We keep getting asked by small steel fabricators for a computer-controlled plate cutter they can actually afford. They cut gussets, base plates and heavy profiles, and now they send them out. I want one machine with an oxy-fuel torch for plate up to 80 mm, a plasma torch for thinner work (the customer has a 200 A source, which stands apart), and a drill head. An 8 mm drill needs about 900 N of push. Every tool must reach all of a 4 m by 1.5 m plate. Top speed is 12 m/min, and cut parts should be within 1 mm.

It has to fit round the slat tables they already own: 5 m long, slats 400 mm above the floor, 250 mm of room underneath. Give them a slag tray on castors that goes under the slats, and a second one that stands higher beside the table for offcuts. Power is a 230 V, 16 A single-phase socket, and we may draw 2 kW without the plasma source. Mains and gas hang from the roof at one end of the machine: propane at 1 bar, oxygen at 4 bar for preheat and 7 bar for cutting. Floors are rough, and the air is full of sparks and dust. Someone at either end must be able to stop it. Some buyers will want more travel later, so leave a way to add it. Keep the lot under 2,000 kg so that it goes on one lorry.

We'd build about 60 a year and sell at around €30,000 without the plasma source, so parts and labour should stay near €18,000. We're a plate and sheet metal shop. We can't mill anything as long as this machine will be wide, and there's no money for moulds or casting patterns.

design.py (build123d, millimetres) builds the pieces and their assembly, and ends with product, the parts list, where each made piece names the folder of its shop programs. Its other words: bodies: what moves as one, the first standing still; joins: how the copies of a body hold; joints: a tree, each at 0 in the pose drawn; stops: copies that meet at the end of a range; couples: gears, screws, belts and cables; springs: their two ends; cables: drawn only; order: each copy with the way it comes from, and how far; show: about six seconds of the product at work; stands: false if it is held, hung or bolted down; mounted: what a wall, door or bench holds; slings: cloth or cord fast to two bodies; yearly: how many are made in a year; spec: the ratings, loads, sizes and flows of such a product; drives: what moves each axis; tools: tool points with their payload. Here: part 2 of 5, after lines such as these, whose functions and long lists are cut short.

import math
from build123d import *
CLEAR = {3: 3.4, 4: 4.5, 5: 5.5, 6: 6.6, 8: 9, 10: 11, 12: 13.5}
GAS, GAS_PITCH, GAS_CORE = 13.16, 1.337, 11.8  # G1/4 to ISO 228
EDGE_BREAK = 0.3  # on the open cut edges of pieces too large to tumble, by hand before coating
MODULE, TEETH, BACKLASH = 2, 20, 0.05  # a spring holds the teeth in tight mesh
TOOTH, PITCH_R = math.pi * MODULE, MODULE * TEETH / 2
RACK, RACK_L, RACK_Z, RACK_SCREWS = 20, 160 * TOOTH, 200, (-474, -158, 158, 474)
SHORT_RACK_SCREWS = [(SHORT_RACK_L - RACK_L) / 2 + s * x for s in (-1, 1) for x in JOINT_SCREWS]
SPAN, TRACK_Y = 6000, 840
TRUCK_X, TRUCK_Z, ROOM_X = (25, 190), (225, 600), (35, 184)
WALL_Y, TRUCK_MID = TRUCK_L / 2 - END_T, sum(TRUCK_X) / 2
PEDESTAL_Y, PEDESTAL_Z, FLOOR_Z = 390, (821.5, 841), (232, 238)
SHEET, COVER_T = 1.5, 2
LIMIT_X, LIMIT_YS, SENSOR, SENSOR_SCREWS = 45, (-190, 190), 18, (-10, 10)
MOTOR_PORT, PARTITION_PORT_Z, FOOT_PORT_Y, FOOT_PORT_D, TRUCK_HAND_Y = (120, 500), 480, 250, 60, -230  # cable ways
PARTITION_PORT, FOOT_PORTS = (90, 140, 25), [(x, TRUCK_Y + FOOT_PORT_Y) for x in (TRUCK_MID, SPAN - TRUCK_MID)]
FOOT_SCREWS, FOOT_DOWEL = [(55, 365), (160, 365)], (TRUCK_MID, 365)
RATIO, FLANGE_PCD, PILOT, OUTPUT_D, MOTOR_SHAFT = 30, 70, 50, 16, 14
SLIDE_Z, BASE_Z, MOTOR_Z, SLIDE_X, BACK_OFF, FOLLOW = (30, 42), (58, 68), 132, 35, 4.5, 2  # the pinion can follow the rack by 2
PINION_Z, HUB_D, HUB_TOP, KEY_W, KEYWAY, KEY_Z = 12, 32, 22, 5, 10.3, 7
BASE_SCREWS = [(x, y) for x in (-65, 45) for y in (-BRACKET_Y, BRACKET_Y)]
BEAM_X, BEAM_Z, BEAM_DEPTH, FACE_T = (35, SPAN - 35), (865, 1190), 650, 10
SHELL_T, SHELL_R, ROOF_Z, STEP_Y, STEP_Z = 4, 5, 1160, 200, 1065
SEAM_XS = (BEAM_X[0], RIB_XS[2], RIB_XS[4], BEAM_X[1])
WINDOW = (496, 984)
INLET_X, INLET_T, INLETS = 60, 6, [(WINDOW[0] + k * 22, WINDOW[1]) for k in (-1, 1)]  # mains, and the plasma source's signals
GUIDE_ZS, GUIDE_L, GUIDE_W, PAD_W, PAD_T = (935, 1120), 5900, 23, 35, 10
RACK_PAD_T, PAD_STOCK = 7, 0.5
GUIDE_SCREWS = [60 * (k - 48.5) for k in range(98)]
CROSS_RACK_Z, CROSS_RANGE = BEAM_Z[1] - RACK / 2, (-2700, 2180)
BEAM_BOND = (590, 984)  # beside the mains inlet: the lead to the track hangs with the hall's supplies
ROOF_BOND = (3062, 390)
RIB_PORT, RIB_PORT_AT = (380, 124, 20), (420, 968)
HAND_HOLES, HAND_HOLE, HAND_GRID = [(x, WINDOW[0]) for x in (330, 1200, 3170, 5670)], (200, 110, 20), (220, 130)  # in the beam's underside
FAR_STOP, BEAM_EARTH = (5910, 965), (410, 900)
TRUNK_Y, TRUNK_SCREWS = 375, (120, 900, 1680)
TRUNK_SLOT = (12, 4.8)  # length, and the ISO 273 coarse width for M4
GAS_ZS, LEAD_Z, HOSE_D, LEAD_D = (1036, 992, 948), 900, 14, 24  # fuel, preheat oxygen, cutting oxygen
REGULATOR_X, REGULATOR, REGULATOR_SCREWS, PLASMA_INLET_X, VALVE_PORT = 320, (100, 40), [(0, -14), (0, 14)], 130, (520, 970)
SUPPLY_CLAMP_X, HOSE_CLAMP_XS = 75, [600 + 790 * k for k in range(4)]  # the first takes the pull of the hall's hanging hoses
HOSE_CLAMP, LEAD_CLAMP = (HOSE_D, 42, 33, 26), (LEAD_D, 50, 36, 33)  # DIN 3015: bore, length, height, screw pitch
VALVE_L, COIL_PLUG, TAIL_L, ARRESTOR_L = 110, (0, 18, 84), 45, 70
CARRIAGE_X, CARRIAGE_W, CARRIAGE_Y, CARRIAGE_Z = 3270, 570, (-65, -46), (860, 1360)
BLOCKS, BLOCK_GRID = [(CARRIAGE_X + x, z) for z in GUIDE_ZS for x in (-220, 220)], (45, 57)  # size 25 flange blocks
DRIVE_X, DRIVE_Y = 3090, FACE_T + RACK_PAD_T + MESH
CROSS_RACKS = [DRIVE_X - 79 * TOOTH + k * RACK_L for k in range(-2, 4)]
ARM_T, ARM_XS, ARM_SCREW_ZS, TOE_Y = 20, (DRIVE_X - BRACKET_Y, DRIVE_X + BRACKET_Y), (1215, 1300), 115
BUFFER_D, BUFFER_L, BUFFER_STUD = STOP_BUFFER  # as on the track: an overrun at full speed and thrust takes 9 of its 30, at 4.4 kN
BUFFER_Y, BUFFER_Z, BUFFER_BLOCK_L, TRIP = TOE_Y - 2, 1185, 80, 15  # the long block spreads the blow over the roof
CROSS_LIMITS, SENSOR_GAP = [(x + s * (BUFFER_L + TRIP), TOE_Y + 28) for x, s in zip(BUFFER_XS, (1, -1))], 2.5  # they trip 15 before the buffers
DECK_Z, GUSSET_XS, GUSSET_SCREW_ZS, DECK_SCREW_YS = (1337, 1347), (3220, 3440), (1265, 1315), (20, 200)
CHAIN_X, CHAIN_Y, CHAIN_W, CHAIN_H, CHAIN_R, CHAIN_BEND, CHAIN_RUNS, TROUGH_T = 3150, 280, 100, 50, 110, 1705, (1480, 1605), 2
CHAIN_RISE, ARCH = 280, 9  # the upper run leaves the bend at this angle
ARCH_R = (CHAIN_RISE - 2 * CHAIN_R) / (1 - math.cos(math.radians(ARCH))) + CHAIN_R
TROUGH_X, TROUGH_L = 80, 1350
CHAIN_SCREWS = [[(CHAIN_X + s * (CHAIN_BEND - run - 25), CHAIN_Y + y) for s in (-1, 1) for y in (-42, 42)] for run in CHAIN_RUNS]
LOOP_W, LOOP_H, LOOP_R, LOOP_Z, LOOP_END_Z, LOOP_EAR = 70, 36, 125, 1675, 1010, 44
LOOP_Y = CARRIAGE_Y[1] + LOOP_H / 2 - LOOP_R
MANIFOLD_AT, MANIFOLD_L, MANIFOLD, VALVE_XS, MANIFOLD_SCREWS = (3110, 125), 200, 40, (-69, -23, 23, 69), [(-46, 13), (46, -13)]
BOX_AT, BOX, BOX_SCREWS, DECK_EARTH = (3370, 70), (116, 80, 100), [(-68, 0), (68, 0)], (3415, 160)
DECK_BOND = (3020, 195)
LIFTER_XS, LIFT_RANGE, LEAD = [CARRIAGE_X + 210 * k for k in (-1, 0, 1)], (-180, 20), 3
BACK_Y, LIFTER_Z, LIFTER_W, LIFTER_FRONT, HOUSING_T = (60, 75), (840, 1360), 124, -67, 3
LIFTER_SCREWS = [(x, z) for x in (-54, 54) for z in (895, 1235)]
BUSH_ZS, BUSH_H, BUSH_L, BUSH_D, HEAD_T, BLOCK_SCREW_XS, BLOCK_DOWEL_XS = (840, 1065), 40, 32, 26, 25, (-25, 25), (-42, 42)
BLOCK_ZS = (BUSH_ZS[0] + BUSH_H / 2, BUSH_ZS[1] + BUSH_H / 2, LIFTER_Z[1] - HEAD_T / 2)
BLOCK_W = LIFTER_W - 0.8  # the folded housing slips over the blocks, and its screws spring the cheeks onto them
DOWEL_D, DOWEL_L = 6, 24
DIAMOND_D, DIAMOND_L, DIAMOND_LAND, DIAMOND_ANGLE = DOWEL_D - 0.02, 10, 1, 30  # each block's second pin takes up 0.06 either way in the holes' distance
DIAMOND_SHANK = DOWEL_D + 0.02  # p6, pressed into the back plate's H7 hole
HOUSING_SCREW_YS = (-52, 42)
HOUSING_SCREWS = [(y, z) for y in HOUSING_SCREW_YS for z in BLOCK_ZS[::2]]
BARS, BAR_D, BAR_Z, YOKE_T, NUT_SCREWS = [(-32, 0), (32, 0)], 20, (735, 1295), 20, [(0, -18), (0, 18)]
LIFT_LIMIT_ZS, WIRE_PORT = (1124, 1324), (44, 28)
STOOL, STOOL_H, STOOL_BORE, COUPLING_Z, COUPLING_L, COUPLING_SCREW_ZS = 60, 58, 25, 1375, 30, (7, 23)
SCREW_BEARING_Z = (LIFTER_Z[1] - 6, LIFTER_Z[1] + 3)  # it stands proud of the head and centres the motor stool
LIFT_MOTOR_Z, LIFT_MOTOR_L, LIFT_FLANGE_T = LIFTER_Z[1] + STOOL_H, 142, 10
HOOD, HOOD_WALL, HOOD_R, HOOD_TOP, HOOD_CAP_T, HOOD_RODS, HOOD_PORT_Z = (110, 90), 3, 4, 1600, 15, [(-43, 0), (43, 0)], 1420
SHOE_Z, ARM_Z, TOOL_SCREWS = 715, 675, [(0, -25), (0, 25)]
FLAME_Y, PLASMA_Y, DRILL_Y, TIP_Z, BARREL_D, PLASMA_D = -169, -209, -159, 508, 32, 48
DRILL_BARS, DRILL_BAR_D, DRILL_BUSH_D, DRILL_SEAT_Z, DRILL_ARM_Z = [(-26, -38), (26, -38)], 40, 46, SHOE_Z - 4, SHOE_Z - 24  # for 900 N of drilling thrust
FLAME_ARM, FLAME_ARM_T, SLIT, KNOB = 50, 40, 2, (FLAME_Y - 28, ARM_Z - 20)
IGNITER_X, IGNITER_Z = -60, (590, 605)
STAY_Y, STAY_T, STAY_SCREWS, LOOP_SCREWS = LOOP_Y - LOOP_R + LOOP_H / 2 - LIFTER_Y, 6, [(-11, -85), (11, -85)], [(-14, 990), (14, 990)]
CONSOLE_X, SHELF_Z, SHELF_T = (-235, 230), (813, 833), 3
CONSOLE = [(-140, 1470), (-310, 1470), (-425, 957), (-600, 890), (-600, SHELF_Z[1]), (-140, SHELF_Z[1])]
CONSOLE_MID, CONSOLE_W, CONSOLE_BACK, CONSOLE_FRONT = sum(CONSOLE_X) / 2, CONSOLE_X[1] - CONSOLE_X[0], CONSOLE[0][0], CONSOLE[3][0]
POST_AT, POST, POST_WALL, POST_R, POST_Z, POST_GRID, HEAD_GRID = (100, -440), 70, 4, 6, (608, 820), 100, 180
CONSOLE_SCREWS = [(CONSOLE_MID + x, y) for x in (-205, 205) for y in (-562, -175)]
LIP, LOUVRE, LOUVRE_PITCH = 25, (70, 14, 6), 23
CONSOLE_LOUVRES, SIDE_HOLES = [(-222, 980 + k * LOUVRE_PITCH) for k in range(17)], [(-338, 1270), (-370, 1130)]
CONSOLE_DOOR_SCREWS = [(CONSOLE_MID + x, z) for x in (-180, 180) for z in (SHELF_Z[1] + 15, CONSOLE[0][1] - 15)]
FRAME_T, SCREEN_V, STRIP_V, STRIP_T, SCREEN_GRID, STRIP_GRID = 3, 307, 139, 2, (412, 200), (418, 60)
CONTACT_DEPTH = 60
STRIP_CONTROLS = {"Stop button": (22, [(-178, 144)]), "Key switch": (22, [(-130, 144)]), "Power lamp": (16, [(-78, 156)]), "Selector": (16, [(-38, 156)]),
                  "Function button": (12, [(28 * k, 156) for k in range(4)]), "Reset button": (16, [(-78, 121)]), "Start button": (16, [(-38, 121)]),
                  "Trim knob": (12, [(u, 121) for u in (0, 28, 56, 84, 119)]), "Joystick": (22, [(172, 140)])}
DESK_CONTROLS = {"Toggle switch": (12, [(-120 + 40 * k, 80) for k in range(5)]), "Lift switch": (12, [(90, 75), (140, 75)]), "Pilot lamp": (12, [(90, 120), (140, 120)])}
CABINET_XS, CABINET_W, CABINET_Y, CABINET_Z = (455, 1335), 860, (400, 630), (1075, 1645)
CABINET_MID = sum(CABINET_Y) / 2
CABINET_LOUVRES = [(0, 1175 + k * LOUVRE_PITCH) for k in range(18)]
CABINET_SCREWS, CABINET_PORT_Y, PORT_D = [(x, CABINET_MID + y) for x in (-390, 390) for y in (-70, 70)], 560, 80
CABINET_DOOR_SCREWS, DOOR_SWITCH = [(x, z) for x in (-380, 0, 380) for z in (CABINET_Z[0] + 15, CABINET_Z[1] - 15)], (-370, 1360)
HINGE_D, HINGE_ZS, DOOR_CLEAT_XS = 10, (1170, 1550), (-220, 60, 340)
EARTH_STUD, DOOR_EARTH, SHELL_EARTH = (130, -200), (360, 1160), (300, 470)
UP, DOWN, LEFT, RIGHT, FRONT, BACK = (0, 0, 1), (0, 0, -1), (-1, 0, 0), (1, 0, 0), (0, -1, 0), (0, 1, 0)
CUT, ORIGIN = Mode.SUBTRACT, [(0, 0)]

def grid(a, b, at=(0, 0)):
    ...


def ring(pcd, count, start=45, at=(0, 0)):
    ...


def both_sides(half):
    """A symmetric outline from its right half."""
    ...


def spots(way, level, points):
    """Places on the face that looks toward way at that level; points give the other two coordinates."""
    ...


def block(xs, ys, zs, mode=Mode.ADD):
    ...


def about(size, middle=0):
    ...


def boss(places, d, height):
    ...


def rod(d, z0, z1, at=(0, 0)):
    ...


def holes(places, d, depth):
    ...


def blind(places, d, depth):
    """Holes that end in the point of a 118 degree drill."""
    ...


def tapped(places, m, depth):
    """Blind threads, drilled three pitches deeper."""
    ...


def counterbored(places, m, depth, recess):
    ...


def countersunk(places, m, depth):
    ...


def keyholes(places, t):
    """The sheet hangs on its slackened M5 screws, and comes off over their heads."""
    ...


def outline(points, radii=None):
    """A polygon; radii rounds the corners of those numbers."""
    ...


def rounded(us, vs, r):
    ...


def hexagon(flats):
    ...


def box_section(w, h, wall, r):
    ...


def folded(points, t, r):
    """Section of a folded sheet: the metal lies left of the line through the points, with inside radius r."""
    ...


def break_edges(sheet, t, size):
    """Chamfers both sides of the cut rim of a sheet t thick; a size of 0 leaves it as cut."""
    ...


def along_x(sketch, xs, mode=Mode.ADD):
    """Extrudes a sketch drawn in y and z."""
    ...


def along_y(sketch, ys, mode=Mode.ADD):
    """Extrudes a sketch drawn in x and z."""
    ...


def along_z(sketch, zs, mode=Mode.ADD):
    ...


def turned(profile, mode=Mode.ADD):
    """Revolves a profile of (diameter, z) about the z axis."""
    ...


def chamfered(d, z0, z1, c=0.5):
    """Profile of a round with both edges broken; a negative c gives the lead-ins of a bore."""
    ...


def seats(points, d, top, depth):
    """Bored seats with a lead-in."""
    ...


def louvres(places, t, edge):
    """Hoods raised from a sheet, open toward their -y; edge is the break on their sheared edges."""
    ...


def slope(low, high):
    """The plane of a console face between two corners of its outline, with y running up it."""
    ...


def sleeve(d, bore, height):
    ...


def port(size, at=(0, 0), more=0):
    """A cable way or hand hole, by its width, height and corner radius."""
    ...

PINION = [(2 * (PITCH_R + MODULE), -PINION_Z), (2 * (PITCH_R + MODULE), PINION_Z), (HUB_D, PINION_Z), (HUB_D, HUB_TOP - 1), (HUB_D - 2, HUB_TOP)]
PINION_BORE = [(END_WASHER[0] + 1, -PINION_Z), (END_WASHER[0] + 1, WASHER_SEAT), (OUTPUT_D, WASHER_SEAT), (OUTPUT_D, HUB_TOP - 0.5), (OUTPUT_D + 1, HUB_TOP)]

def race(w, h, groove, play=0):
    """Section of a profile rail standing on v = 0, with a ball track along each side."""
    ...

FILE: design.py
def make_pinion():
    base, root, tip = PITCH_R * math.cos(math.radians(20)), PITCH_R - 1.25 * MODULE, PITCH_R + MODULE

    def flank(k, side, r):
        unrolled = [math.tan(a) - a for a in (math.radians(20), math.acos(min(base / r, 1)))]
        a = 2 * math.pi * k / TEETH + side * ((TOOTH / 2 - BACKLASH) / (2 * PITCH_R) + unrolled[0] - unrolled[1])
        return r * math.cos(a), r * math.sin(a)

    with BuildPart() as p:
        with BuildSketch(Plane.XY.offset(-PINION_Z)):
            with BuildLine():
                for k in range(TEETH):
                    for side in (-1, 1):
                        Line(flank(k, side, root), flank(k, side, base))
                        ThreePointArc(*[flank(k, side, r) for r in (base, PITCH_R, tip)])
                    RadiusArc(flank(k, 1, tip), flank(k, -1, tip), tip)
                    RadiusArc(flank(k + 1, -1, root), flank(k, 1, root), root)
            make_face()
        extrude(amount=2 * PINION_Z)
        turned(PINION[2:])
        turned(PINION_BORE, CUT)
        block((0, KEYWAY), about(KEY_W), (-PINION_Z, HUB_TOP), CUT)  # DIN 6885 keyway
    return p.part


# ================================================================ beam
CROSS_RACK_SCREWS = [(x + s, CROSS_RACK_Z) for x in CROSS_RACKS for s in (RACK_SCREWS if x < CROSS_RACKS[-1] else SHORT_RACK_SCREWS)]
BLOCK_TAPS = [(spots(FRONT, CARRIAGE_Y[1], grid(*BLOCK_GRID)), 8, 14)]
CHAIN_PORT, CHAIN_PORT_AT = (50, 90, 15), (CHAIN_X - 50, CHAIN_Y)
HAND_SCREWS = [q for at in HAND_HOLES for q in grid(*HAND_GRID, at)]
REGULATORS = [(REGULATOR_X, z) for z in GAS_ZS]
INLET_SCREWS = [(x + u, z + v) for x, z in [*REGULATORS, (PLASMA_INLET_X, LEAD_Z)] for u, v in REGULATOR_SCREWS]
REGULATOR_PORTS = [spots((s, 0, 0), s * REGULATOR[0] / 2, [(0, REGULATOR[1] / 2)])[0] for s in (-1, 1)]
HOSE_CLAMPS, LEAD_CLAMPS = [(x, z) for x in [SUPPLY_CLAMP_X, *HOSE_CLAMP_XS] for z in GAS_ZS], [(x, LEAD_Z) for x in HOSE_CLAMP_XS]
HOSE_CLAMP_SCREWS, LEAD_CLAMP_SCREWS = [[(x, v) for x, z in places for v in about(size[3], z)] for places, size in ((HOSE_CLAMPS, HOSE_CLAMP), (LEAD_CLAMPS, LEAD_CLAMP))]


def make_beam_face(edge=EDGE_BREAK):
    with BuildPart() as p:
        block(BEAM_X, (0, FACE_T), BEAM_Z)
        break_edges(p, FACE_T, edge)
        holes(spots(FRONT, 0, [(SPAN / 2 + x, z) for z in GUIDE_ZS for x in GUIDE_SCREWS]), 6, FACE_T)
        countersunk(spots(FRONT, 0, CROSS_RACK_SCREWS), 6, FACE_T)
    return p.part


def make_beam_floor():
    with BuildPart() as p:
        along_x(folded([(FACE_T, BEAM_Z[0]), (BEAM_DEPTH, BEAM_Z[0]), (BEAM_DEPTH, STEP_Z - SHELL_T)], SHELL_T, SHELL_R), BEAM_X)
        holes(spots(DOWN, BEAM_Z[0], FOOT_PORTS), FOOT_PORT_D, SHELL_T)
        holes(spots(DOWN, BEAM_Z[0], HAND_SCREWS), 4, SHELL_T)
        for at in HAND_HOLES:
            along_z(port(HAND_HOLE, at), (BEAM_Z[0], BEAM_Z[0] + SHELL_T), CUT)
        for points, d in ((INLET_SCREWS, 5), (HOSE_CLAMP_SCREWS + LEAD_CLAMP_SCREWS, 6), ([VALVE_PORT], 16), ([FAR_STOP], 22.4), ([BEAM_EARTH], CLEAR[5])):
            holes(spots(BACK, BEAM_DEPTH, points), d, SHELL_T)
    return p.part


def make_hand_hole_cover():
    with BuildPart() as p:
        along_z(rounded(about(HAND_GRID[0] + 20), about(HAND_GRID[1] + 20), 8), (0, COVER_T))
        holes(spots(UP, COVER_T, grid(*HAND_GRID)), CLEAR[4], COVER_T)
    return p.part


def make_chain_pad():
    with BuildPart() as p:
        along_z(rounded(about(30), about(CHAIN_W + 10), 3), (0, 6))
        holes(spots(UP, 6, [(0, y - CHAIN_Y) for x, y in CHAIN_SCREWS[0][:2]]), 6, 6)
    return p.part


def beam_roof(k, edge):
    """One of three lengths, which butt over ribs."""
    with BuildPart() as p:
        along_x(folded([(BEAM_DEPTH, STEP_Z), (STEP_Y, STEP_Z), (STEP_Y, ROOF_Z), (FACE_T, ROOF_Z)], SHELL_T, SHELL_R), SEAM_XS[k:k + 2])
        break_edges(p, SHELL_T, edge)
        if k == 1:
            along_z(port(CHAIN_PORT, CHAIN_PORT_AT), (STEP_Z - SHELL_T, STEP_Z), CUT)
            holes(spots(UP, STEP_Z, [ROOF_BOND]), 8, SHELL_T)
            holes(spots(UP, STEP_Z, CHAIN_SCREWS[0]), CLEAR[6], SHELL_T)
        else:
            x, y = CROSS_LIMITS[k > 0]
            holes(spots(UP, ROOF_Z, [(x + s, y) for s in SENSOR_SCREWS]), 3, SHELL_T)
            holes(spots(UP, ROOF_Z, [(x, y + 25)]), 12, SHELL_T)
        if k == 0:
            holes(spots(UP, STEP_Z, [(x, CABINET_PORT_Y) for x in CABINET_XS]), PORT_D + 10, SHELL_T)
            holes(spots(UP, STEP_Z, [(x, TRUNK_Y) for x in TRUNK_SCREWS]), 4, SHELL_T)
    return p.part


def make_left_beam_roof(edge=EDGE_BREAK):
    return beam_roof(0, edge)


def make_middle_beam_roof(edge=EDGE_BREAK):
    return beam_roof(1, edge)


def make_right_beam_roof(edge=EDGE_BREAK):
    return beam_roof(2, edge)


def make_beam_rib():
    low, back, step, riser, top = BEAM_Z[0] + SHELL_T, BEAM_DEPTH - SHELL_T, STEP_Z - SHELL_T, STEP_Y - SHELL_T, ROOF_Z - SHELL_T
    with BuildPart() as p:
        along_x(outline([(FACE_T, low), (back, low), (back, step), (riser, step), (riser, top), (FACE_T, top)], {1: 15, 4: 15}), about(6))
        along_x(port(RIB_PORT, RIB_PORT_AT), about(6), CUT)
        along_x(rounded((55, 155), (915, 1115), 30), about(6), CUT)
    return p.part


def make_beam_end(edge=EDGE_BREAK):
    notch = [(CHAIN_Y + 65, CABINET_Z[0]), (CHAIN_Y + 65, STEP_Z), (STEP_Y, STEP_Z)]  # the chain's bend rolls through it
    with BuildPart() as p:
        along_x(outline([(0, BEAM_Z[0]), (BEAM_DEPTH, BEAM_Z[0]), (BEAM_DEPTH, CABINET_Z[0]), *notch, (STEP_Y, BEAM_Z[1]), (0, BEAM_Z[1])]), about(10))
        along_x(rounded(about(96, WINDOW[0]), about(74, WINDOW[1]), 4), about(10), CUT)
        break_edges(p, 10, edge)
        holes(spots(LEFT, -5, [BEAM_BOND]), 8, 10)
    return p.part


def make_inlet_plate():
    with BuildPart() as p:
        block((INLET_X, INLET_X + INLET_T), about(120, WINDOW[0]), (BEAM_Z[0] + SHELL_T, WINDOW[1] + 50))
        holes(spots(LEFT, INLET_X, INLETS), 22.4, INLET_T)
    return p.part


def make_inlet_union(nipple):
    """A flashback arrestor that ends in the nipple for the supply hose's nut."""
    with BuildPart() as p:
        turned([(GAS, -10), (GAS, 0), (19, 0), (19, 10), (22, 10), (22, ARRESTOR_L - 14), (nipple, ARRESTOR_L - 12), (nipple, ARRESTOR_L)])
        along_z(hexagon(22), (0, 8))
        holes(spots(UP, ARRESTOR_L, ORIGIN), 7, ARRESTOR_L + 10)
    return p.part


def make_regulator():
    length, size = REGULATOR
    with BuildPart() as p:
        along_x(rounded(about(size), (0, size), 1), about(length))
        rod(24, size, size + 22, (-22, 0))
        rod(34, size + 22, size + 46, (-22, 0))  # knob
        rod(14, size, size + 10, (22, 0))
        rod(40, size + 10, size + 34, (22, 0))  # gauge
        holes(REGULATOR_PORTS, GAS, 12)
        holes(REGULATOR_PORTS[:1], 7, length)  # without seat and diaphragm
        holes(spots(UP, size, REGULATOR_SCREWS), CLEAR[5], size)
    return p.part


def make_plasma_inlet():
    """The torch lead's coupling: sockets for electrode, pilot arc, air, coolant flow and return lie deep in an insulating shell."""
    length, size = REGULATOR
    with BuildPart() as p:
        along_x(rounded(about(size), (0, size), 1), about(length))
        holes(spots(LEFT, -length / 2, [(0, size / 2)]), 11, 30)
        holes(spots(LEFT, -length / 2, ring(28, 4, at=(0, size / 2))), 7, 30)
        holes(spots(UP, size, REGULATOR_SCREWS), CLEAR[5], size)
    return p.part


def make_pipe_clamp(bore, length, height, pitch):
    with BuildPart() as p:  # both halves as one solid
        along_z(rounded(about(30), about(length), 3), (0, height))
        holes(spots(RIGHT, 15, [(0, height / 2)]), bore, 30)
        holes(spots(UP, height, [(0, y) for y in about(pitch)]), CLEAR[6], height)
    return p.part


def make_beam_foot():
    with BuildPart() as p:
        block(about(2 * (TRUCK_MID - BEAM_X[0]), TRUCK_MID), (PEDESTAL_Y - 200, PEDESTAL_Y), (PEDESTAL_Z[1], BEAM_Z[0]))
        counterbored(spots(UP, BEAM_Z[0], FOOT_SCREWS), 12, 25, 13)
        holes(spots(UP, BEAM_Z[0], [FOOT_DOWEL]), 10, 25)
        holes(spots(UP, BEAM_Z[0], [(TRUCK_MID, FOOT_PORT_Y)]), FOOT_PORT_D + 10, 25)
    return p.part


def make_guide_pad():
    with BuildPart() as p:
        block(about(GUIDE_L), (-PAD_T, 0), about(PAD_W))
        holes(spots(FRONT, -PAD_T, [(x, 0) for x in GUIDE_SCREWS]), 6, PAD_T)
    return p.part


def make_rack_pad():
    with BuildPart() as p:
        block(about(GUIDE_L), (0, RACK_PAD_T), about(RACK))
        holes(spots(FRONT, 0, [(x - SPAN / 2, 0) for x, z in CROSS_RACK_SCREWS]), CLEAR[6], RACK_PAD_T)
    return p.part


def make_profile_guide():
    with BuildPart() as p:
        along_x(outline([(-PAD_T - v, z) for z, v in race(GUIDE_W, 22, 3)]), about(GUIDE_L))
        counterbored(spots(FRONT, -PAD_T - 22, [(x, 0) for x in GUIDE_SCREWS]), 6, 22, 6.5)
    return p.part


def make_guide_block():
    with BuildPart() as p:
        block(about(58), (CARRIAGE_Y[1], CARRIAGE_Y[1] + 14), about(70))
        block(about(84), (CARRIAGE_Y[1] + 1, -PAD_T - 5.5), about(46))  # ball returns and end wipers
        boss(spots(RIGHT, 42, [(CARRIAGE_Y[1] + 7, 0)]), 7, 10)  # grease nipple
        along_x(outline([(-PAD_T - v, z) for z, v in race(GUIDE_W, 22, 3, 0.03)]), about(84), CUT)
        holes(*BLOCK_TAPS[0])
    return p.part


def make_buffer_block():
    with BuildPart() as p:
        block((-BUFFER_BLOCK_L, 0), about(BUFFER_D), (ROOF_Z, ROOF_Z + BUFFER_D))
        tapped(spots(RIGHT, 0, [(0, BUFFER_Z)]), BUFFER_STUD, 13)
    return p.part


def make_buffer(d, length, stud):
    with BuildPart() as p:
        turned([(stud, -10), (stud, 0), (d, 0), (d, length - 2), (d - 3, length)])
    return p.part


def make_cabinet_pad():
    with BuildPart() as p:
        block(about(50), about(220, CABINET_MID), (STEP_Z, CABINET_Z[0]))
        holes(spots(UP, CABINET_Z[0], [(0, y) for x, y in CABINET_SCREWS if x > 0]), 8, 10)
    return p.part


def make_chain_trough(edge=EDGE_BREAK):
    front, back = about(CHAIN_W + 16)
    with BuildPart() as p:
        along_x(folded([(front, 45), (front, 0), (back, 0), (back, 45)], TROUGH_T, TROUGH_T), (TROUGH_X, TROUGH_X + TROUGH_L))
        break_edges(p, TROUGH_T, edge)
        holes(spots(DOWN, 0, [(x - CHAIN_X, y - CHAIN_Y) for x, y in CHAIN_SCREWS[0][2:]]), CLEAR[6], TROUGH_T)
    return p.part


def make_trunking():
    with BuildPart() as p:
        along_x(Pos(TRUNK_Y, STEP_Z + 32.5) * box_section(36, 65, 2, 3), (40, 1750))
        with Locations(*[(65 + 40 * k, TRUNK_Y, STEP_Z + 38) for k in range(42)]):
            Box(12, 40, 36, mode=CUT)
        holes(spots(UP, STEP_Z + 65, [(x, TRUNK_Y) for x in TRUNK_SCREWS]), 14, 2)
        with BuildSketch(Plane.XY.offset(STEP_Z)):
            with Locations(*[(x, TRUNK_Y) for x in TRUNK_SCREWS]):
                SlotOverall(*TRUNK_SLOT)
        extrude(amount=2, mode=CUT)
    return p.part


def chain_links(runs, rise, arcs, width, height, pitch, opened=False):
    """A drag chain that bends round the z axis through arcs of radius and angle; its runs leave toward +x. If opened, the bend has no outer bars."""
    with BuildLine() as middle:
        edge = Line((runs[0], -rise / 2), (0, -rise / 2))
        for radius, angle in arcs:
            edge = JernArc(edge @ 1, edge % 1, radius, -angle)
        Line(edge @ 1, (runs[1], rise / 2))
    path = middle.wire()
    count = round(path.length / pitch)

    def link(k):
        return Plane(path @ (k / count), x_dir=-(path % (k / count)), z_dir=UP).location

    with BuildSketch() as cheek:
        trace(path.edges(), height)
        with Locations(*[link(k) * Pos(0, v) for k in range(1, count) for v in about(height)]):
            Rectangle(4, height / 2, mode=CUT)
    with BuildSketch() as bars:
        with Locations(*[link(k + 0.5) * Pos(0, v) for k in range(count) for v in about(height - 6) if not (opened and v < 0 and link(k + 0.5).position.X < 0)]):
            Rectangle(0.4 * pitch, 3)
    with BuildSketch() as pivots:
        with Locations(*[link(k) for k in range(1, count)]):
            RegularPolygon(height / 5, 6)
    along_z(bars.sketch, about(width - 8))
    for side in (-1, 1):
        along_z(cheek.sketch, about(5, side * (width / 2 - 4.5)))
        along_z(pivots.sketch, about(2, side * (width / 2 - 1)))


def make_drag_chain():
    with BuildPart() as p:
        chain_links(CHAIN_RUNS, CHAIN_RISE, [(CHAIN_R, 180 - ARCH), (ARCH_R, ARCH)], CHAIN_W, CHAIN_H, 75)  # links as one solid, and no roller in the loop
        for run, y in zip(CHAIN_RUNS, about(CHAIN_RISE, -CHAIN_H / 2)):
            block((run - 10, run + 40), (y, y + 3), about(CHAIN_W))  # end bracket; the cables are tied to it
            holes(spots(FRONT, y, [(run + 25, v - CHAIN_Y) for u, v in CHAIN_SCREWS[0][:2]]), CLEAR[6], 3)
    return p.part


def make_hose_chain():
    front, rear, inside = LOOP_Z - LOOP_END_Z, LOOP_Z - DECK_Z[1], LOOP_H / 2 - LOOP_R
    with BuildPart() as p:
        chain_links((front, rear), 2 * LOOP_R, [(LOOP_R, 180)], LOOP_W, LOOP_H, 75, True)  # links as one solid
        block((rear - 3, rear), about(LOOP_H, LOOP_R), about(2 * LOOP_EAR + 14))
        holes(spots(RIGHT, rear, [(LOOP_R, -LOOP_EAR), (LOOP_R, LOOP_EAR)]), CLEAR[5], 3)
        block((front - 10, front + 32), (inside - 3, inside), about(LOOP_W - 4))
        holes(spots(BACK, inside, [(LOOP_Z - z, x) for x, z in LOOP_SCREWS]), CLEAR[5], 3)
    return p.part


# ================================================================ carriage
CARRIAGE_SCREWS = [q for at in BLOCKS for q in grid(*BLOCK_GRID, at)]
ARM_SCREWS = [(x, z) for x in ARM_XS for z in ARM_SCREW_ZS] + [(x, z) for x in GUSSET_XS for z in GUSSET_SCREW_ZS]
DECK_SCREWS = [(x, y) for x in GUSSET_XS for y in DECK_SCREW_YS]
LOOP_FEET = [(x + s, LOOP_Y + LOOP_R) for x in LIFTER_XS[:2] for s in (-LOOP_EAR, LOOP_EAR)]
GAS_INLET_Z, GALLERIES = 14, (85, 28, 38)  # fuel, preheat oxygen, cutting oxygen
GAS_INLETS = spots(RIGHT, MANIFOLD_L / 2, [(0, GAS_INLET_Z)]) + spots(BACK, MANIFOLD / 2, [(VALVE_XS[1], GAS_INLET_Z)]) + spots(LEFT, -MANIFOLD_L / 2, [(0, GAS_INLET_Z)])
GAS_OUTLETS = spots(UP, MANIFOLD, [(x, 0) for x in VALVE_XS])


def make_carriage_plate(edge=EDGE_BREAK):
    with BuildPart() as p:
        along_y(rounded(about(CARRIAGE_W, CARRIAGE_X), CARRIAGE_Z, 6), CARRIAGE_Y)
        break_edges(p, CARRIAGE_Y[1] - CARRIAGE_Y[0], edge)
        counterbored(spots(FRONT, CARRIAGE_Y[0], CARRIAGE_SCREWS + ARM_SCREWS), 8, 20, 10)
        holes(spots(FRONT, CARRIAGE_Y[0], [(at + x, z) for at in LIFTER_XS for x, z in LIFTER_SCREWS]), 8, 20)
    return p.part


def make_drive_arm():
    """Reaches over the rack to carry the cross drive; its toe meets the buffer, and its heel passes over the limit sensor."""
    y, top, toe = CARRIAGE_Y[1], CROSS_RACK_Z + BASE_Z[0], about(30, TOE_Y)
    heel, flag = CROSS_LIMITS[0][1] + 13, ROOF_Z + SENSOR + SENSOR_GAP
    with BuildPart() as p:
        shape = [(y, 1200), (toe[0], 1200), (toe[0], ROOF_Z + 4), (toe[1], ROOF_Z + 4), (toe[1], flag), (heel, flag), (heel, top), (y + 30, top), (y + 30, 1315), (y, 1315)]
        along_x(outline(shape, {1: 10, 6: 10, 8: 8}), about(ARM_T))
        tapped(spots(FRONT, y, [(0, z) for z in ARM_SCREW_ZS]), 8, 18)
        tapped(spots(UP, top, [(0, DRIVE_Y - u) for u, v in BASE_SCREWS if v > 0]), 8, 18)
    return p.part


def make_deck_gusset():
    y = CARRIAGE_Y[1]
    with BuildPart() as p:
        along_x(outline([(y, 1250), (20, 1250), (330, 1300), (330, DECK_Z[0]), (y, DECK_Z[0])], {2: 10}), about(ARM_T))
        tapped(spots(FRONT, y, [(0, z) for z in GUSSET_SCREW_ZS]), 8, 18)
        tapped(spots(UP, DECK_Z[0], [(0, v) for v in DECK_SCREW_YS]), 8, 18)
    return p.part


def make_service_deck(edge=EDGE_BREAK):
    with BuildPart() as p:
        along_z(rounded((3000, 3460), (CARRIAGE_Y[1], CHAIN_Y + 55), 6), DECK_Z)
        along_z(rounded((DRIVE_X - 38, DRIVE_X + 50), (DRIVE_Y - 38, DRIVE_Y + 42), 6), DECK_Z, CUT)
        break_edges(p, DECK_Z[1] - DECK_Z[0], edge)
        holes(spots(UP, DECK_Z[1], DECK_SCREWS), CLEAR[8], 10)
        holes(spots(UP, DECK_Z[1], CHAIN_SCREWS[1]), 6, 10)
        fixings = [(at[0] + x, at[1] + y) for at, screws in ((MANIFOLD_AT, MANIFOLD_SCREWS), (BOX_AT, BOX_SCREWS)) for x, y in screws]
        holes(spots(UP, DECK_Z[1], LOOP_FEET + fixings + [DECK_EARTH]), 5, 10)
        holes(spots(UP, DECK_Z[1], [DECK_BOND]), 8, 10)
    return p.part


def make_gas_manifold():
    """Cutting oxygen enters at the left end, preheat oxygen at the back, and fuel for torch and pilot at the right."""
    with BuildPart() as p:
        block(about(MANIFOLD_L), about(MANIFOLD), (0, MANIFOLD))
        for inlet, depth in zip(GAS_INLETS, GALLERIES):
            blind([inlet], GAS_CORE, depth)
        holes(GAS_OUTLETS, 8, MANIFOLD - GAS_INLET_Z)
        blind(GAS_OUTLETS, GAS_CORE, 16)
        holes(GAS_INLETS + GAS_OUTLETS, GAS, 12.5)
        holes(spots(UP, MANIFOLD, MANIFOLD_SCREWS), CLEAR[5], MANIFOLD)
    return p.part


def make_gas_valve():
    with BuildPart() as p:
        turned([(GAS, -10), (GAS, 0), (18, 0), (18, 14), (26, 14), (26, 35), (18, 35), (18, 85), (9, 85), (8.5, VALVE_L)])
        along_z(hexagon(22), (0, 10))
        rod(16, 92, 100)  # the hose's ear clip
        holes(spots(UP, VALVE_L, ORIGIN), 5, VALVE_L + 10)  # shut without current, but drawn without seat and plunger
    return p.part


def make_valve_coil():
    """It lies round the valve's stem, and swings clear of its neighbours as the valve is screwed in."""
    with BuildPart() as p:
        along_z(rounded(about(30), (-15, 24), 6), (35, 70))
        rod(10, 70, COIL_PLUG[2], COIL_PLUG[:2])  # keyed plug
        holes(spots(UP, 70, ORIGIN), 18, 35)
    return p.part


def make_hose_tail(flats):
    """Nipple, union nut and the tail with its crimped ferrule."""
    with BuildPart() as p:
        turned([(GAS, -10), (GAS, 23), (16, 23), (16, TAIL_L)])
        along_z(hexagon(19), (0, 6))
        along_z(hexagon(flats), (8, 21))
        holes(spots(UP, TAIL_L, ORIGIN), 7, TAIL_L + 10)
    return p.part


def make_junction_box():
    with BuildPart() as p:
        along_z(rounded(about(BOX[0]), about(BOX[1]), 6), (0, BOX[2]))
        along_z(rounded(about(BOX[0] + 4), about(BOX[1] + 4), 8), (BOX[2] - 15, BOX[2]))
        along_z(rounded(about(152), about(30), 5), (0, 4))
        holes(spots(UP, 4, BOX_SCREWS), CLEAR[5], 4)
    return p.part


# ================================================================ lifters
LIFTER_PLAN = both_sides([(BLOCK_W / 2, LIFTER_FRONT), (BLOCK_W / 2, BACK_Y[0])])
NUT_TAPS = [(spots(UP, BAR_Z[1], NUT_SCREWS), 5, 10)]
COUPLING_TAPS = [(spots(FRONT, -10, [(0, z) for z in COUPLING_SCREW_ZS]), 4, 8)]


def make_lifter_back(edge=EDGE_BREAK):
    with BuildPart() as p:
        block(about(LIFTER_W + 2 * HOUSING_T), BACK_Y, LIFTER_Z)
        break_edges(p, BACK_Y[1] - BACK_Y[0], edge)
        counterbored(spots(BACK, BACK_Y[1], [(x, z) for z in BLOCK_ZS for x in BLOCK_SCREW_XS]), 8, 15, 9)
        holes(spots(BACK, BACK_Y[1], [(x, z) for z in BLOCK_ZS for x in BLOCK_DOWEL_XS]), DOWEL_D, 15)
        holes(spots(BACK, BACK_Y[1], LIFTER_SCREWS), CLEAR[8], 15)
        tapped(spots(FRONT, BACK_Y[0], [(x, z) for z in LIFT_LIMIT_ZS for x in SENSOR_SCREWS]), 3, 8)
    return p.part


def lifter_block(t):
    """A cross member of the lifter, dowelled and screwed to the back plate, and tapped for the housing."""
    along_z(outline(LIFTER_PLAN, {0: 6, 3: 6}), (0, t))
    tapped(spots(BACK, BACK_Y[0], [(x, t / 2) for x in BLOCK_SCREW_XS]), 8, 17)
    blind(spots(BACK, BACK_Y[0], [(x, t / 2) for x in BLOCK_DOWEL_XS]), DOWEL_D, 11)
    for s in (-1, 1):
        tapped(spots((s, 0, 0), s * BLOCK_W / 2, [(y, t / 2) for y in HOUSING_SCREW_YS]), 5, 10)


def make_diamond_pin():
    """Its head is relieved along x, the line to the round dowel, and bears on two lands across it."""
    r, land = DOWEL_D / 2, DIAMOND_LAND / 2
    waist = land + r * math.tan(math.radians(DIAMOND_ANGLE))
    with BuildPart() as p:
        turned([(DIAMOND_D - 2, 0), (DIAMOND_D, 1), (DIAMOND_D, DIAMOND_L), (DIAMOND_SHANK, DIAMOND_L), (DIAMOND_SHANK, DOWEL_L - 1), (DIAMOND_SHANK - 2, DOWEL_L)])
        for s in (-1, 1):
            along_z(outline([(s * x, y) for x, y in ((land, r), (waist, 0), (land, -r), (DOWEL_D, -r), (DOWEL_D, r))]), (0, DIAMOND_L), CUT)
    return p.part


def bush_block(bars, d):
    with BuildPart() as p:
        lifter_block(BUSH_H)
        seats(bars, d, BUSH_H, BUSH_L)
        holes(spots(UP, BUSH_H, bars), d - 4, BUSH_H)
        holes(spots(UP, BUSH_H, ORIGIN), 18, BUSH_H)
    return p.part


def make_bush_block():
    return bush_block(BARS, BUSH_D)


def make_drill_bush_block():
    return bush_block(DRILL_BARS, DRILL_BUSH_D)


def make_lifter_head():
    with BuildPart() as p:
        lifter_block(HEAD_T)
        seats(ORIGIN, 30, HEAD_T, LIFTER_Z[1] - SCREW_BEARING_Z[0])  # 6200 bearing
        holes(spots(UP, HEAD_T, ORIGIN), 24, HEAD_T)
        holes(spots(UP, HEAD_T, [WIRE_PORT]), 11, HEAD_T)
        tapped(spots(UP, HEAD_T, ring(FLANGE_PCD, 4) + HOOD_RODS), 5, 14)
    return p.part


def make_lifter_housing(edge=EDGE_BREAK):
    x, y = LIFTER_W / 2 + HOUSING_T, LIFTER_FRONT - HOUSING_T - 0.5
    with BuildPart() as p:
        along_z(folded([(-x, BACK_Y[0] - 0.5), (-x, y), (x, y), (x, BACK_Y[0] - 0.5)], HOUSING_T, 4), LIFTER_Z)
        break_edges(p, HOUSING_T, edge)
        holes(spots(RIGHT, x, HOUSING_SCREWS), 6, 2 * x)
    return p.part


def make_lifting_bar():
    with BuildPart() as p:
        turned(chamfered(BAR_D, *BAR_Z, 0.4))
        tapped(spots(DOWN, BAR_Z[0], ORIGIN) + spots(UP, BAR_Z[1], ORIGIN), 8, 18)
    return p.part


def make_drill_bar():
    with BuildPart() as p:
        turned(chamfered(DRILL_BAR_D, DRILL_SEAT_Z, BAR_Z[1], 0.4))
        tapped(spots(DOWN, DRILL_SEAT_Z, ORIGIN), 12, 24)
        tapped(spots(UP, BAR_Z[1], ORIGIN), 8, 18)
    return p.part


def yoke(bars, front):
    top = BAR_Z[1] + YOKE_T
    with BuildPart() as p:
        along_z(outline(both_sides([(45, front), (45, 12), (16, BACK_Y[0] - SENSOR - 2)]), dict.fromkeys(range(6), 8)), (BAR_Z[1], top))
        holes(spots(UP, top, ORIGIN), 22, YOKE_T)
        counterbored(spots(UP, top, bars), 8, YOKE_T, 9)
        counterbored(spots(UP, top, NUT_SCREWS), 5, YOKE_T, 9)
    return p.part


def make_yoke():
    return yoke(BARS, -28)


def make_drill_yoke():
    return yoke(DRILL_BARS, -58)


def make_lead_screw():
    seat = SCREW_BEARING_Z[0]
    with BuildPart() as p:
        turned([(12, 1085), (14, 1086), (14, seat), (10, seat), (10, COUPLING_Z - 2), (7.98, COUPLING_Z - 2), (7.98, COUPLING_Z + 14)])
        block(about(8), (-4, -3), (COUPLING_Z, COUPLING_Z + 14), CUT)
    return p.part

def make_lead_nut():
    z = BAR_Z[1]
    with BuildPart() as p:
        turned([(48, z - 10), (48, z), (21.8, z), (21.8, z + 22)])
        block(about(30), about(50), about(60, z), Mode.INTERSECT)
        holes(spots(UP, z + 22, ORIGIN), 14.1, 32)
        holes(*NUT_TAPS[0])
    return p.part


def make_motor_stool():
    """One bore takes the screw's bearing below and the motor's pilot above."""
    with BuildPart() as p:
        block(about(STOOL), about(STOOL), (LIFTER_Z[1], LIFT_MOTOR_Z))
        turned([(31, LIFTER_Z[1]), (30, LIFTER_Z[1] + 0.5), (30, SCREW_BEARING_Z[1]), (STOOL_BORE, SCREW_BEARING_Z[1]), (STOOL_BORE, LIFT_MOTOR_Z)], CUT)
        holes(spots(UP, LIFT_MOTOR_Z, ring(FLANGE_PCD, 4)), CLEAR[5], STOOL_H)
        holes(spots(FRONT, -STOOL / 2, [(0, COUPLING_Z + z) for z in COUPLING_SCREW_ZS]), 8, STOOL / 2)  # for the key
    return p.part


def make_coupling():
    with BuildPart() as p:  # hubs and disc as one solid
        add(sleeve(20, 8, COUPLING_L))
        holes(*COUPLING_TAPS[0])
    return p.part


def make_lift_motor():
    """60 mm flange with four holes on a 70 mm circle."""
    with BuildPart() as p:
        turned([(STOOL_BORE - 1, -3), (STOOL_BORE - 0.04, -2.5), (STOOL_BORE - 0.04, 0), (56, 0), (56, 42), (52, 42), (52, 132), (46, 138), (18, 138), (18, LIFT_MOTOR_L)])
        along_z(rounded(about(STOOL), about(STOOL), 4), (0, LIFT_FLANGE_T))
        holes(spots(DOWN, -3, ORIGIN), 8.05, 43)
        holes(spots(DOWN, 0, ring(FLANGE_PCD, 4)), CLEAR[5], LIFT_FLANGE_T)
    return p.part


def make_lift_motor_shaft():
    with BuildPart() as p:
        rod(7.98, -27, 39.9)
        block(about(8), (-4, -3), (-27, -10), CUT)
    return p.part


def make_motor_hood():
    with BuildPart() as p:
        along_z(box_section(*HOOD, HOOD_WALL, HOOD_R), (LIFTER_Z[1], HOOD_TOP))
        holes(spots(RIGHT, HOOD[0] / 2, [(WIRE_PORT[1], HOOD_PORT_Z)]), 20, HOOD_WALL)
    return p.part


def make_hood_cap():
    with BuildPart() as p:
        along_z(rounded(about(HOOD[0]), about(HOOD[1]), HOOD_R), (HOOD_TOP, HOOD_TOP + HOOD_CAP_T))
        holes(spots(DOWN, HOOD_TOP, HOOD_RODS), CLEAR[5], HOOD_CAP_T)
    return p.part


def make_lifter_shoe():
    with BuildPart() as p:
        along_z(rounded(about(HOOD[0]), about(HOOD[1]), HOOD_R), (SHOE_Z, BAR_Z[0]))
        counterbored(spots(DOWN, SHOE_Z, BARS), 8, 20, 9)
        holes(spots(DOWN, SHOE_Z, TOOL_SCREWS), 8, 20)
    return p.part


def pleats(size, zs, folds, depth, at=(0, 0)):
    """A rectangular bellows of that size over its ridges; it ends in a valley."""
    cloth = 2
    with BuildPart() as p:
        for less, mode in ((0, Mode.ADD), (2 * cloth, CUT)):
            for k in range(folds + 1):
                with BuildSketch(Plane((*at, zs[0] + k * (zs[1] - zs[0]) / folds))):
                    Rectangle(*[side - less - 2 * depth * (1 - k % 2) for side in size])
            loft(ruled=True, mode=mode)
    return p.part


def make_bellows():
    return pleats((LIFTER_W - 4, HOOD[1] + 10), (BAR_Z[0], LIFTER_Z[0]), 26, 14)


def make_drill_bellows():
    return pleats((132, 82), (SHOE_Z, LIFTER_Z[0]), 28, 14, (0, DRILL_BARS[0][1]))


def make_hood_sleeve():
    with BuildPart() as p:
        add(pleats((HOOD[0] + 11, HOOD[1] + 11), (LIFTER_Z[1], HOOD_TOP), 24, 3))
        block((HOOD[0] / 2, HOOD[0]), about(28, WIRE_PORT[1]), about(28, HOOD_PORT_Z), CUT)
    return p.part


# ================================================================ torches and drilling head
HOLDER_TAPS = [(spots(DOWN, ARM_Z, ring(84, 3, -90)), 6, 14), (spots(FRONT, -40, [(0, ARM_Z + 35), (0, ARM_Z + 55)]), 6, 17)]
QUILL_TAPS = [(spots(DOWN, SHOE_Z, grid(60, 60)), 8, 20)]
BELT_CASE_Z, DRILL_MOTOR_Y, DRILL_TIP = (962, 1017), -75, 555


def make_tool_spacer():
    with BuildPart() as p:
        block(about(FLAME_ARM), about(80), (ARM_Z, SHOE_Z))
        holes(spots(UP, SHOE_Z, TOOL_SCREWS), CLEAR[8], SHOE_Z - ARM_Z)
    return p.part


def make_flame_clamp():
    """The knob draws the slit shut on a 32 mm machine torch."""
    nose, zs = FLAME_Y - 40, (ARM_Z - FLAME_ARM_T, ARM_Z)
    with BuildPart() as p:
        along_z(rounded(about(FLAME_ARM), (nose, 40), 4), zs)
        seats([(0, FLAME_Y)], BARREL_D, ARM_Z, FLAME_ARM_T)
        block(about(SLIT), (nose, FLAME_Y), zs, CUT)
        holes(spots(UP, ARM_Z, TOOL_SCREWS), CLEAR[8], FLAME_ARM_T)
        tapped(spots(UP, ARM_Z, STAY_SCREWS), 6, 15)
        holes(spots(RIGHT, FLAME_ARM / 2, [KNOB]), CLEAR[8], FLAME_ARM / 2)
        holes(spots(LEFT, -FLAME_ARM / 2, [KNOB]), 8, FLAME_ARM / 2)
    return p.part


def make_clamp_knob():
    with BuildPart() as p:
        turned([(8, -45), (8, 0), (18, 0), (18, 25), (48, 27), (50, 30), (50, 42), (44, 46)])
        holes(spots(UP, 46, ring(54, 12)), 8, 22)
    return p.part


def make_flame_torch():
    with BuildPart() as p:
        turned([(24, 545), (24, 570), (BARREL_D - 0.04, 574), (BARREL_D - 0.04, 890), (42, 895), (42, 935)])
        boss(spots(UP, 935, ring(26, 3, 90)), 11, 30)  # hose unions with check valves
        for way, level, z in ((LEFT, -19, 915), (RIGHT, 19, 915), (FRONT, -19, 915)):
            boss(spots(way, level, [(0, z)]), 10, 18)
            boss([at * Pos(0, 0, 18) for at in spots(way, level, [(0, z)])], 24, 10)  # needle valves
    return p.part


def make_flame_nozzle():
    with BuildPart() as p:
        turned([(8, TIP_Z), (14, TIP_Z + 14), (15, 545)])
        holes(spots(DOWN, TIP_Z, ORIGIN), 2, 30)
    return p.part


def make_igniter_bracket():
    with BuildPart() as p:
        along_z(rounded((IGNITER_X - 18, 28), about(46), 6), IGNITER_Z)
        seats(ORIGIN, BARREL_D, IGNITER_Z[1], 15)
        holes(spots(UP, IGNITER_Z[1], [(IGNITER_X, 0)]), 16, 15)
        holes(spots(RIGHT, 28, [(0, sum(IGNITER_Z) / 2)]) + spots(LEFT, IGNITER_X - 18, [(0, sum(IGNITER_Z) / 2)]), 6, 15)
    return p.part


def make_igniter():
    with BuildPart() as p:
        with BuildLine(Plane.XZ):
            FilletPolyline((0, 580), (0, 540), (38, TIP_Z + 4), radius=25)
        with BuildSketch(Plane.XY.offset(580)):
            Circle(5)
        sweep()
        turned([(15.8, 580), (15.8, 720), (9, 725), (9, 745)])
    return p.part


def make_plasma_arm(edge=EDGE_BREAK):
    with BuildPart() as p:
        with BuildSketch(Plane.XY.offset(ARM_Z - 20)):
            with Locations((0, PLASMA_Y)):
                Circle(54)
                Rectangle(FLAME_ARM, 40 - PLASMA_Y, align=(Align.CENTER, Align.MIN))
                Circle(30, mode=CUT)
        extrude(amount=20)
        break_edges(p, 20, edge)
        holes(spots(UP, ARM_Z, TOOL_SCREWS), CLEAR[8], 20)
        holes(spots(UP, ARM_Z, ring(84, 3, -90, (0, PLASMA_Y))), CLEAR[6], 20)
        holes(spots(UP, ARM_Z, STAY_SCREWS), 6, 20)
    return p.part


def make_plasma_holder():
    with BuildPart() as p:
        turned([(108, ARM_Z), (108, ARM_Z + 18), (84, ARM_Z + 22), (80, ARM_Z + 22), (80, ARM_Z + 64), (72, ARM_Z + 68)])
        holes(spots(DOWN, ARM_Z, ORIGIN), PLASMA_D + 0.1, 68)
        for tap in HOLDER_TAPS:
            holes(*tap)
    return p.part


def make_plasma_torch():
    with BuildPart() as p:
        turned([(PLASMA_D, 570), (PLASMA_D, 830), (30, 842)])
    return p.part


def make_plasma_nozzle():
    with BuildPart() as p:
        turned([(10, TIP_Z), (40, TIP_Z + 16), (46, TIP_Z + 30), (46, 570)])
        holes(spots(DOWN, TIP_Z, ORIGIN), 2, 30)
    return p.part


def make_chain_stay(edge=EDGE_BREAK):
    with BuildPart() as p:
        along_x(folded([(STAY_Y, LOOP_END_Z), (STAY_Y, ARM_Z), (-72, ARM_Z)], STAY_T, STAY_T), about(FLAME_ARM))
        break_edges(p, STAY_T, edge)
        holes(spots(DOWN, ARM_Z, STAY_SCREWS), CLEAR[6], STAY_T)
        holes(spots(FRONT, STAY_Y, LOOP_SCREWS), 5, STAY_T)
    return p.part


def make_drill_arm():
    with BuildPart() as p:
        along_z(rounded(about(108), (DRILL_Y - 44, -8), 6), (DRILL_ARM_Z, SHOE_Z))
        seats(DRILL_BARS, DRILL_BAR_D, SHOE_Z, SHOE_Z - DRILL_SEAT_Z)
        for points, d in ((DRILL_BARS, CLEAR[12]), ([(0, DRILL_Y)], 46), (grid(60, 60, (0, DRILL_Y)), CLEAR[8])):
            holes(spots(UP, SHOE_Z, points), d, SHOE_Z - DRILL_ARM_Z)
    return p.part


def make_drill_quill():
    with BuildPart() as p:
        along_z(rounded(about(80), about(80), 5), (SHOE_Z, BELT_CASE_Z[0]))
        holes(spots(DOWN, SHOE_Z, ORIGIN), 30.05, 230)
        holes(*QUILL_TAPS[0])
    return p.part


def make_drill_belt_case():
    with BuildPart() as p:
        along_z(rounded(about(124), (-145, 42), 6), BELT_CASE_Z)
        boss(spots(FRONT, -145, [(0, sum(BELT_CASE_Z) / 2)]), 14, 7)  # belt tensioner
    return p.part


def make_drill_motor():
    z = BELT_CASE_Z[1]
    with BuildPart() as p:
        turned([(120, z), (120, z + 12), (104, z + 14), (116, z + 34), (116, z + 210), (134, z + 210), (134, z + 272), (116, z + 288)])
        with Locations((0, 0, z + 124)):
            with PolarLocations(61, 24):
                Box(12, 3, 172)  # cooling fins
        along_y(rounded(about(76), (z + 45, z + 145), 6), (-105, -50))  # terminal box
    return p.part


def make_drill_spindle():
    with BuildPart() as p:
        turned([(28, 635), (34, 640), (34, 660), (30, 660), (30, SHOE_Z + 229.9)])  # ER20 collet nose
        holes(spots(DOWN, 635, ORIGIN), 8, 37)
    return p.part


def make_drill_bit():
    with BuildPart() as p:
        turned([(0.5, DRILL_TIP), (8, DRILL_TIP + 2.4), (8, 672)])
    return p.part


# ================================================================ console
SCREEN_FACE, DESK_FACE = slope(CONSOLE[2], CONSOLE[1]), slope(CONSOLE[3], CONSOLE[2])
SCREEN_SCREWS, STRIP_SCREWS = grid(*SCREEN_GRID, (0, SCREEN_V)), grid(*STRIP_GRID, (0, STRIP_V))
CONSOLE_ROOM = about(CONSOLE_W - 2 * SHEET, CONSOLE_MID)


def make_post_foot():
    with BuildPart() as p:
        along_z(rounded(about(POST_GRID + 28), about(POST_GRID + 28), 5), (TRUCK_Z[1], POST_Z[0]))
        holes(spots(UP, POST_Z[0], grid(POST_GRID, POST_GRID)), CLEAR[8], 8)
        holes(spots(UP, POST_Z[0], ORIGIN), 50, 8)
    return p.part


def make_console_post():
    with BuildPart() as p:
        along_z(box_section(POST, POST, POST_WALL, POST_R), POST_Z)
    return p.part


def make_post_head():
    with BuildPart() as p:
        along_z(rounded(about(HEAD_GRID + 30), about(HEAD_GRID + 30), 10), (POST_Z[1], POST_Z[1] + 10))
        holes(spots(DOWN, POST_Z[1], grid(HEAD_GRID, HEAD_GRID)), 8, 10)
        holes(spots(DOWN, POST_Z[1], ORIGIN), 50, 10)
    return p.part


def make_console_shelf(edge=EDGE_BREAK):
    (low, top), ys, corner = SHELF_Z, (CONSOLE_FRONT, CONSOLE_BACK), 2 * SHELF_T + 0.5
    with BuildPart() as p:
        along_x(folded([(ys[1], low), (ys[1], top), (ys[0], top), (ys[0], low)], SHELF_T, SHELF_T), (CONSOLE_X[0] + corner, CONSOLE_X[1] - corner))
        along_y(folded([(CONSOLE_X[1], low), (CONSOLE_X[1], top), (CONSOLE_X[0], top), (CONSOLE_X[0], low)], SHELF_T, SHELF_T), (ys[0] + corner, ys[1] - corner))
        break_edges(p, SHELF_T, edge)
        holes(spots(UP, top, grid(HEAD_GRID, HEAD_GRID, POST_AT)), CLEAR[8], SHELF_T)
        holes(spots(UP, top, CONSOLE_SCREWS), 6, SHELF_T)
        holes(spots(UP, top, [POST_AT]), 50, SHELF_T)
    return p.part


def screen_openings(face, t):
    for window in (rounded(about(396), about(222, SCREEN_V), 3), rounded(about(400), about(66, STRIP_V), 3)):
        extrude(face * window, -t, mode=CUT)
    holes([face * Pos(q) for q in SCREEN_SCREWS], CLEAR[4], t)
    holes([face * Pos(q) for q in STRIP_SCREWS], CLEAR[3], t)


def control_holes(face, controls, t):
    for thread, points in controls.values():
        holes([face * Pos(q) for q in points], thread + 0.4, t)


def make_console_shell(edge=EDGE_BREAK):
    with BuildPart() as p:
        along_x(folded([(CONSOLE_BACK, CONSOLE[0][1] - LIP), *CONSOLE[:5]], SHEET, SHEET), CONSOLE_ROOM)
        break_edges(p, SHEET, edge)
        screen_openings(SCREEN_FACE, SHEET)
        control_holes(DESK_FACE, DESK_CONTROLS, SHEET)
        holes(spots(BACK, CONSOLE_BACK, CONSOLE_DOOR_SCREWS[1::2]), 6.4, SHEET)  # M5 clinch nuts
    return p.part


def make_console_floor():
    z = SHELF_Z[1]
    with BuildPart() as p:
        along_x(folded([(CONSOLE_FRONT + SHEET, z), (CONSOLE_BACK, z), (CONSOLE_BACK, z + LIP)], SHEET, SHEET), CONSOLE_ROOM)
        holes(spots(BACK, CONSOLE_BACK, CONSOLE_DOOR_SCREWS[::2]) + spots(DOWN, z, CONSOLE_SCREWS), 6.4, SHEET)  # M5 clinch nuts
        holes(spots(DOWN, z, grid(HEAD_GRID, HEAD_GRID, POST_AT)), 18, SHEET)
        holes(spots(DOWN, z, [POST_AT]), 40, SHEET)
    return p.part


def make_console_right_side(edge=EDGE_BREAK):
    with BuildPart() as p:
        along_x(outline(CONSOLE), (-SHEET, 0))
        break_edges(p, SHEET, edge)
        louvres(spots(RIGHT, 0, CONSOLE_LOUVRES), SHEET, edge)
        holes(spots(RIGHT, 0, SIDE_HOLES), 8, SHEET)
    return p.part


def make_console_left_side(edge=EDGE_BREAK):
    with BuildPart() as p:
        add(make_console_right_side(edge))
        mirror(about=Plane.YZ, mode=Mode.REPLACE)
    return p.part


def make_console_door(edge=EDGE_BREAK):
    """Its flanges lap round the sides, and it hangs on its upper screws."""
    (left, right), y = about(CONSOLE_W + 4 * SHEET, CONSOLE_MID), CONSOLE_BACK
    with BuildPart() as p:
        along_z(folded([(right, y - 14), (right, y + SHEET), (left, y + SHEET), (left, y - 14)], SHEET, SHEET), (SHELF_Z[1] + 1, CONSOLE[0][1]))
        break_edges(p, SHEET, edge)
        holes(spots(FRONT, y, CONSOLE_DOOR_SCREWS[::2]), 6, SHEET)
        keyholes([at * Rot(0, 0, -90) for at in spots(FRONT, y, CONSOLE_DOOR_SCREWS[1::2])], SHEET)
    return p.part


def make_screen_frame(edge=EDGE_BREAK):
    with BuildPart() as p:
        along_z(rounded(about(440), (STRIP_V - 45, SCREEN_V + 127), 4), (0, FRAME_T))
        break_edges(p, FRAME_T, edge)
        screen_openings(Pos(0, 0, FRAME_T), FRAME_T)
    return p.part


def make_controller():
    with BuildPart() as p:
        along_z(rounded(about(430), about(244, SCREEN_V), 4), (0, 8))
        along_z(rounded(about(392), about(218, SCREEN_V), 4), (-55, 0))
        block(about(387), about(219, SCREEN_V), (6, 8), CUT)
        holes(spots(DOWN, 0, SCREEN_SCREWS), 4, 7)
    return p.part


def make_screen():
    with BuildPart() as p:
        block(about(384), about(216, SCREEN_V), (6, 7.5))
    return p.part


def make_key_strip(edge=EDGE_BREAK):
    with BuildPart() as p:
        along_z(rounded(about(430), about(80, STRIP_V), 3), (0, STRIP_T))
        break_edges(p, STRIP_T, edge)
        control_holes(Pos(0, 0, STRIP_T), STRIP_CONTROLS, STRIP_T)
        holes(spots(UP, STRIP_T, STRIP_SCREWS), CLEAR[3], STRIP_T)
    return p.part


def make_desk_plate(edge=EDGE_BREAK):
    with BuildPart() as p:
        along_z(rounded(about(350), (30, 150), 3), (0, SHEET))
        break_edges(p, SHEET, edge)
        control_holes(Pos(0, 0, SHEET), DESK_CONTROLS, SHEET)
    return p.part


def make_control(thread, head, grip=None):
    """A panel button, lamp or switch: its threaded body below z = 0, the profile of its head, and the size of a bar on it."""
    with BuildPart() as p:
        turned([(thread - 2, -30), (thread - 2, -12), (thread, -12), (thread, 0), *head])
        if grip:
            block(about(grip[0]), about(grip[1]), (head[-1][1], head[-1][1] + grip[2]))
    return p.part


def make_contact_block(width, height):
    """Clips on the body of a 22 mm operator, behind its nut."""
    with BuildPart() as p:
        along_z(rounded(about(width), about(height), 2), (-CONTACT_DEPTH, -18))
        holes(spots(UP, -18, ORIGIN), 20, 12)
    return p.part


def make_panel_nut(thread):
    with BuildPart() as p:
        along_z(hexagon(thread + 4), (0, 4))
        holes(spots(UP, 4, ORIGIN), thread, 4)
    return p.part


# ================================================================ cabinets
def make_cabinet_shell():
    (front, back), (low, top) = CABINET_Y, CABINET_Z
    with BuildPart() as p:
        along_x(folded([(back, top - LIP), (back, top), (front, top), (front, low), (back, low), (back, low + LIP)], SHEET, SHEET), about(CABINET_W - 2 * SHEET))
        holes(spots(BACK, back, CABINET_DOOR_SCREWS), 6.4, SHEET)  # M5 clinch nuts
        holes(spots(DOWN, low, CABINET_SCREWS), CLEAR[8], SHEET)
        holes(spots(DOWN, low, [(0, CABINET_PORT_Y)]), PORT_D, SHEET)
        holes(spots(DOWN, low, [SHELL_EARTH]), CLEAR[5], SHEET)
    return p.part


def make_cabinet_side(edge=EDGE_BREAK):
    with BuildPart() as p:
        block((-SHEET, 0), about(CABINET_Y[1] - CABINET_Y[0]), CABINET_Z)
        break_edges(p, SHEET, edge)
        louvres(spots(RIGHT, 0, CABINET_LOUVRES), SHEET, edge)
    return p.part


def make_hinge_pin():
    r = HINGE_D / 2
    with BuildPart() as p:
        turned([(HINGE_D - 0.2, -30), (HINGE_D - 0.2, 0), (6, 0), (6, 19), (4, 20)])
        block((-r, 3 - r), (-30, 0), (-30, 0))
    return p.part


def make_hinge_eye():
    r = HINGE_D / 2
    with BuildPart() as p:
        rod(HINGE_D - 0.2, 0, 30)
        block((-30, 0), (-r, 3 - r), (0, 30))
        holes(spots(DOWN, 0, ORIGIN), 6.2, 22)
    return p.part


def make_cable_cleat():
    with BuildPart() as p:
        along_z(rounded(about(25), about(25), 2), (0, 4))
    return p.part
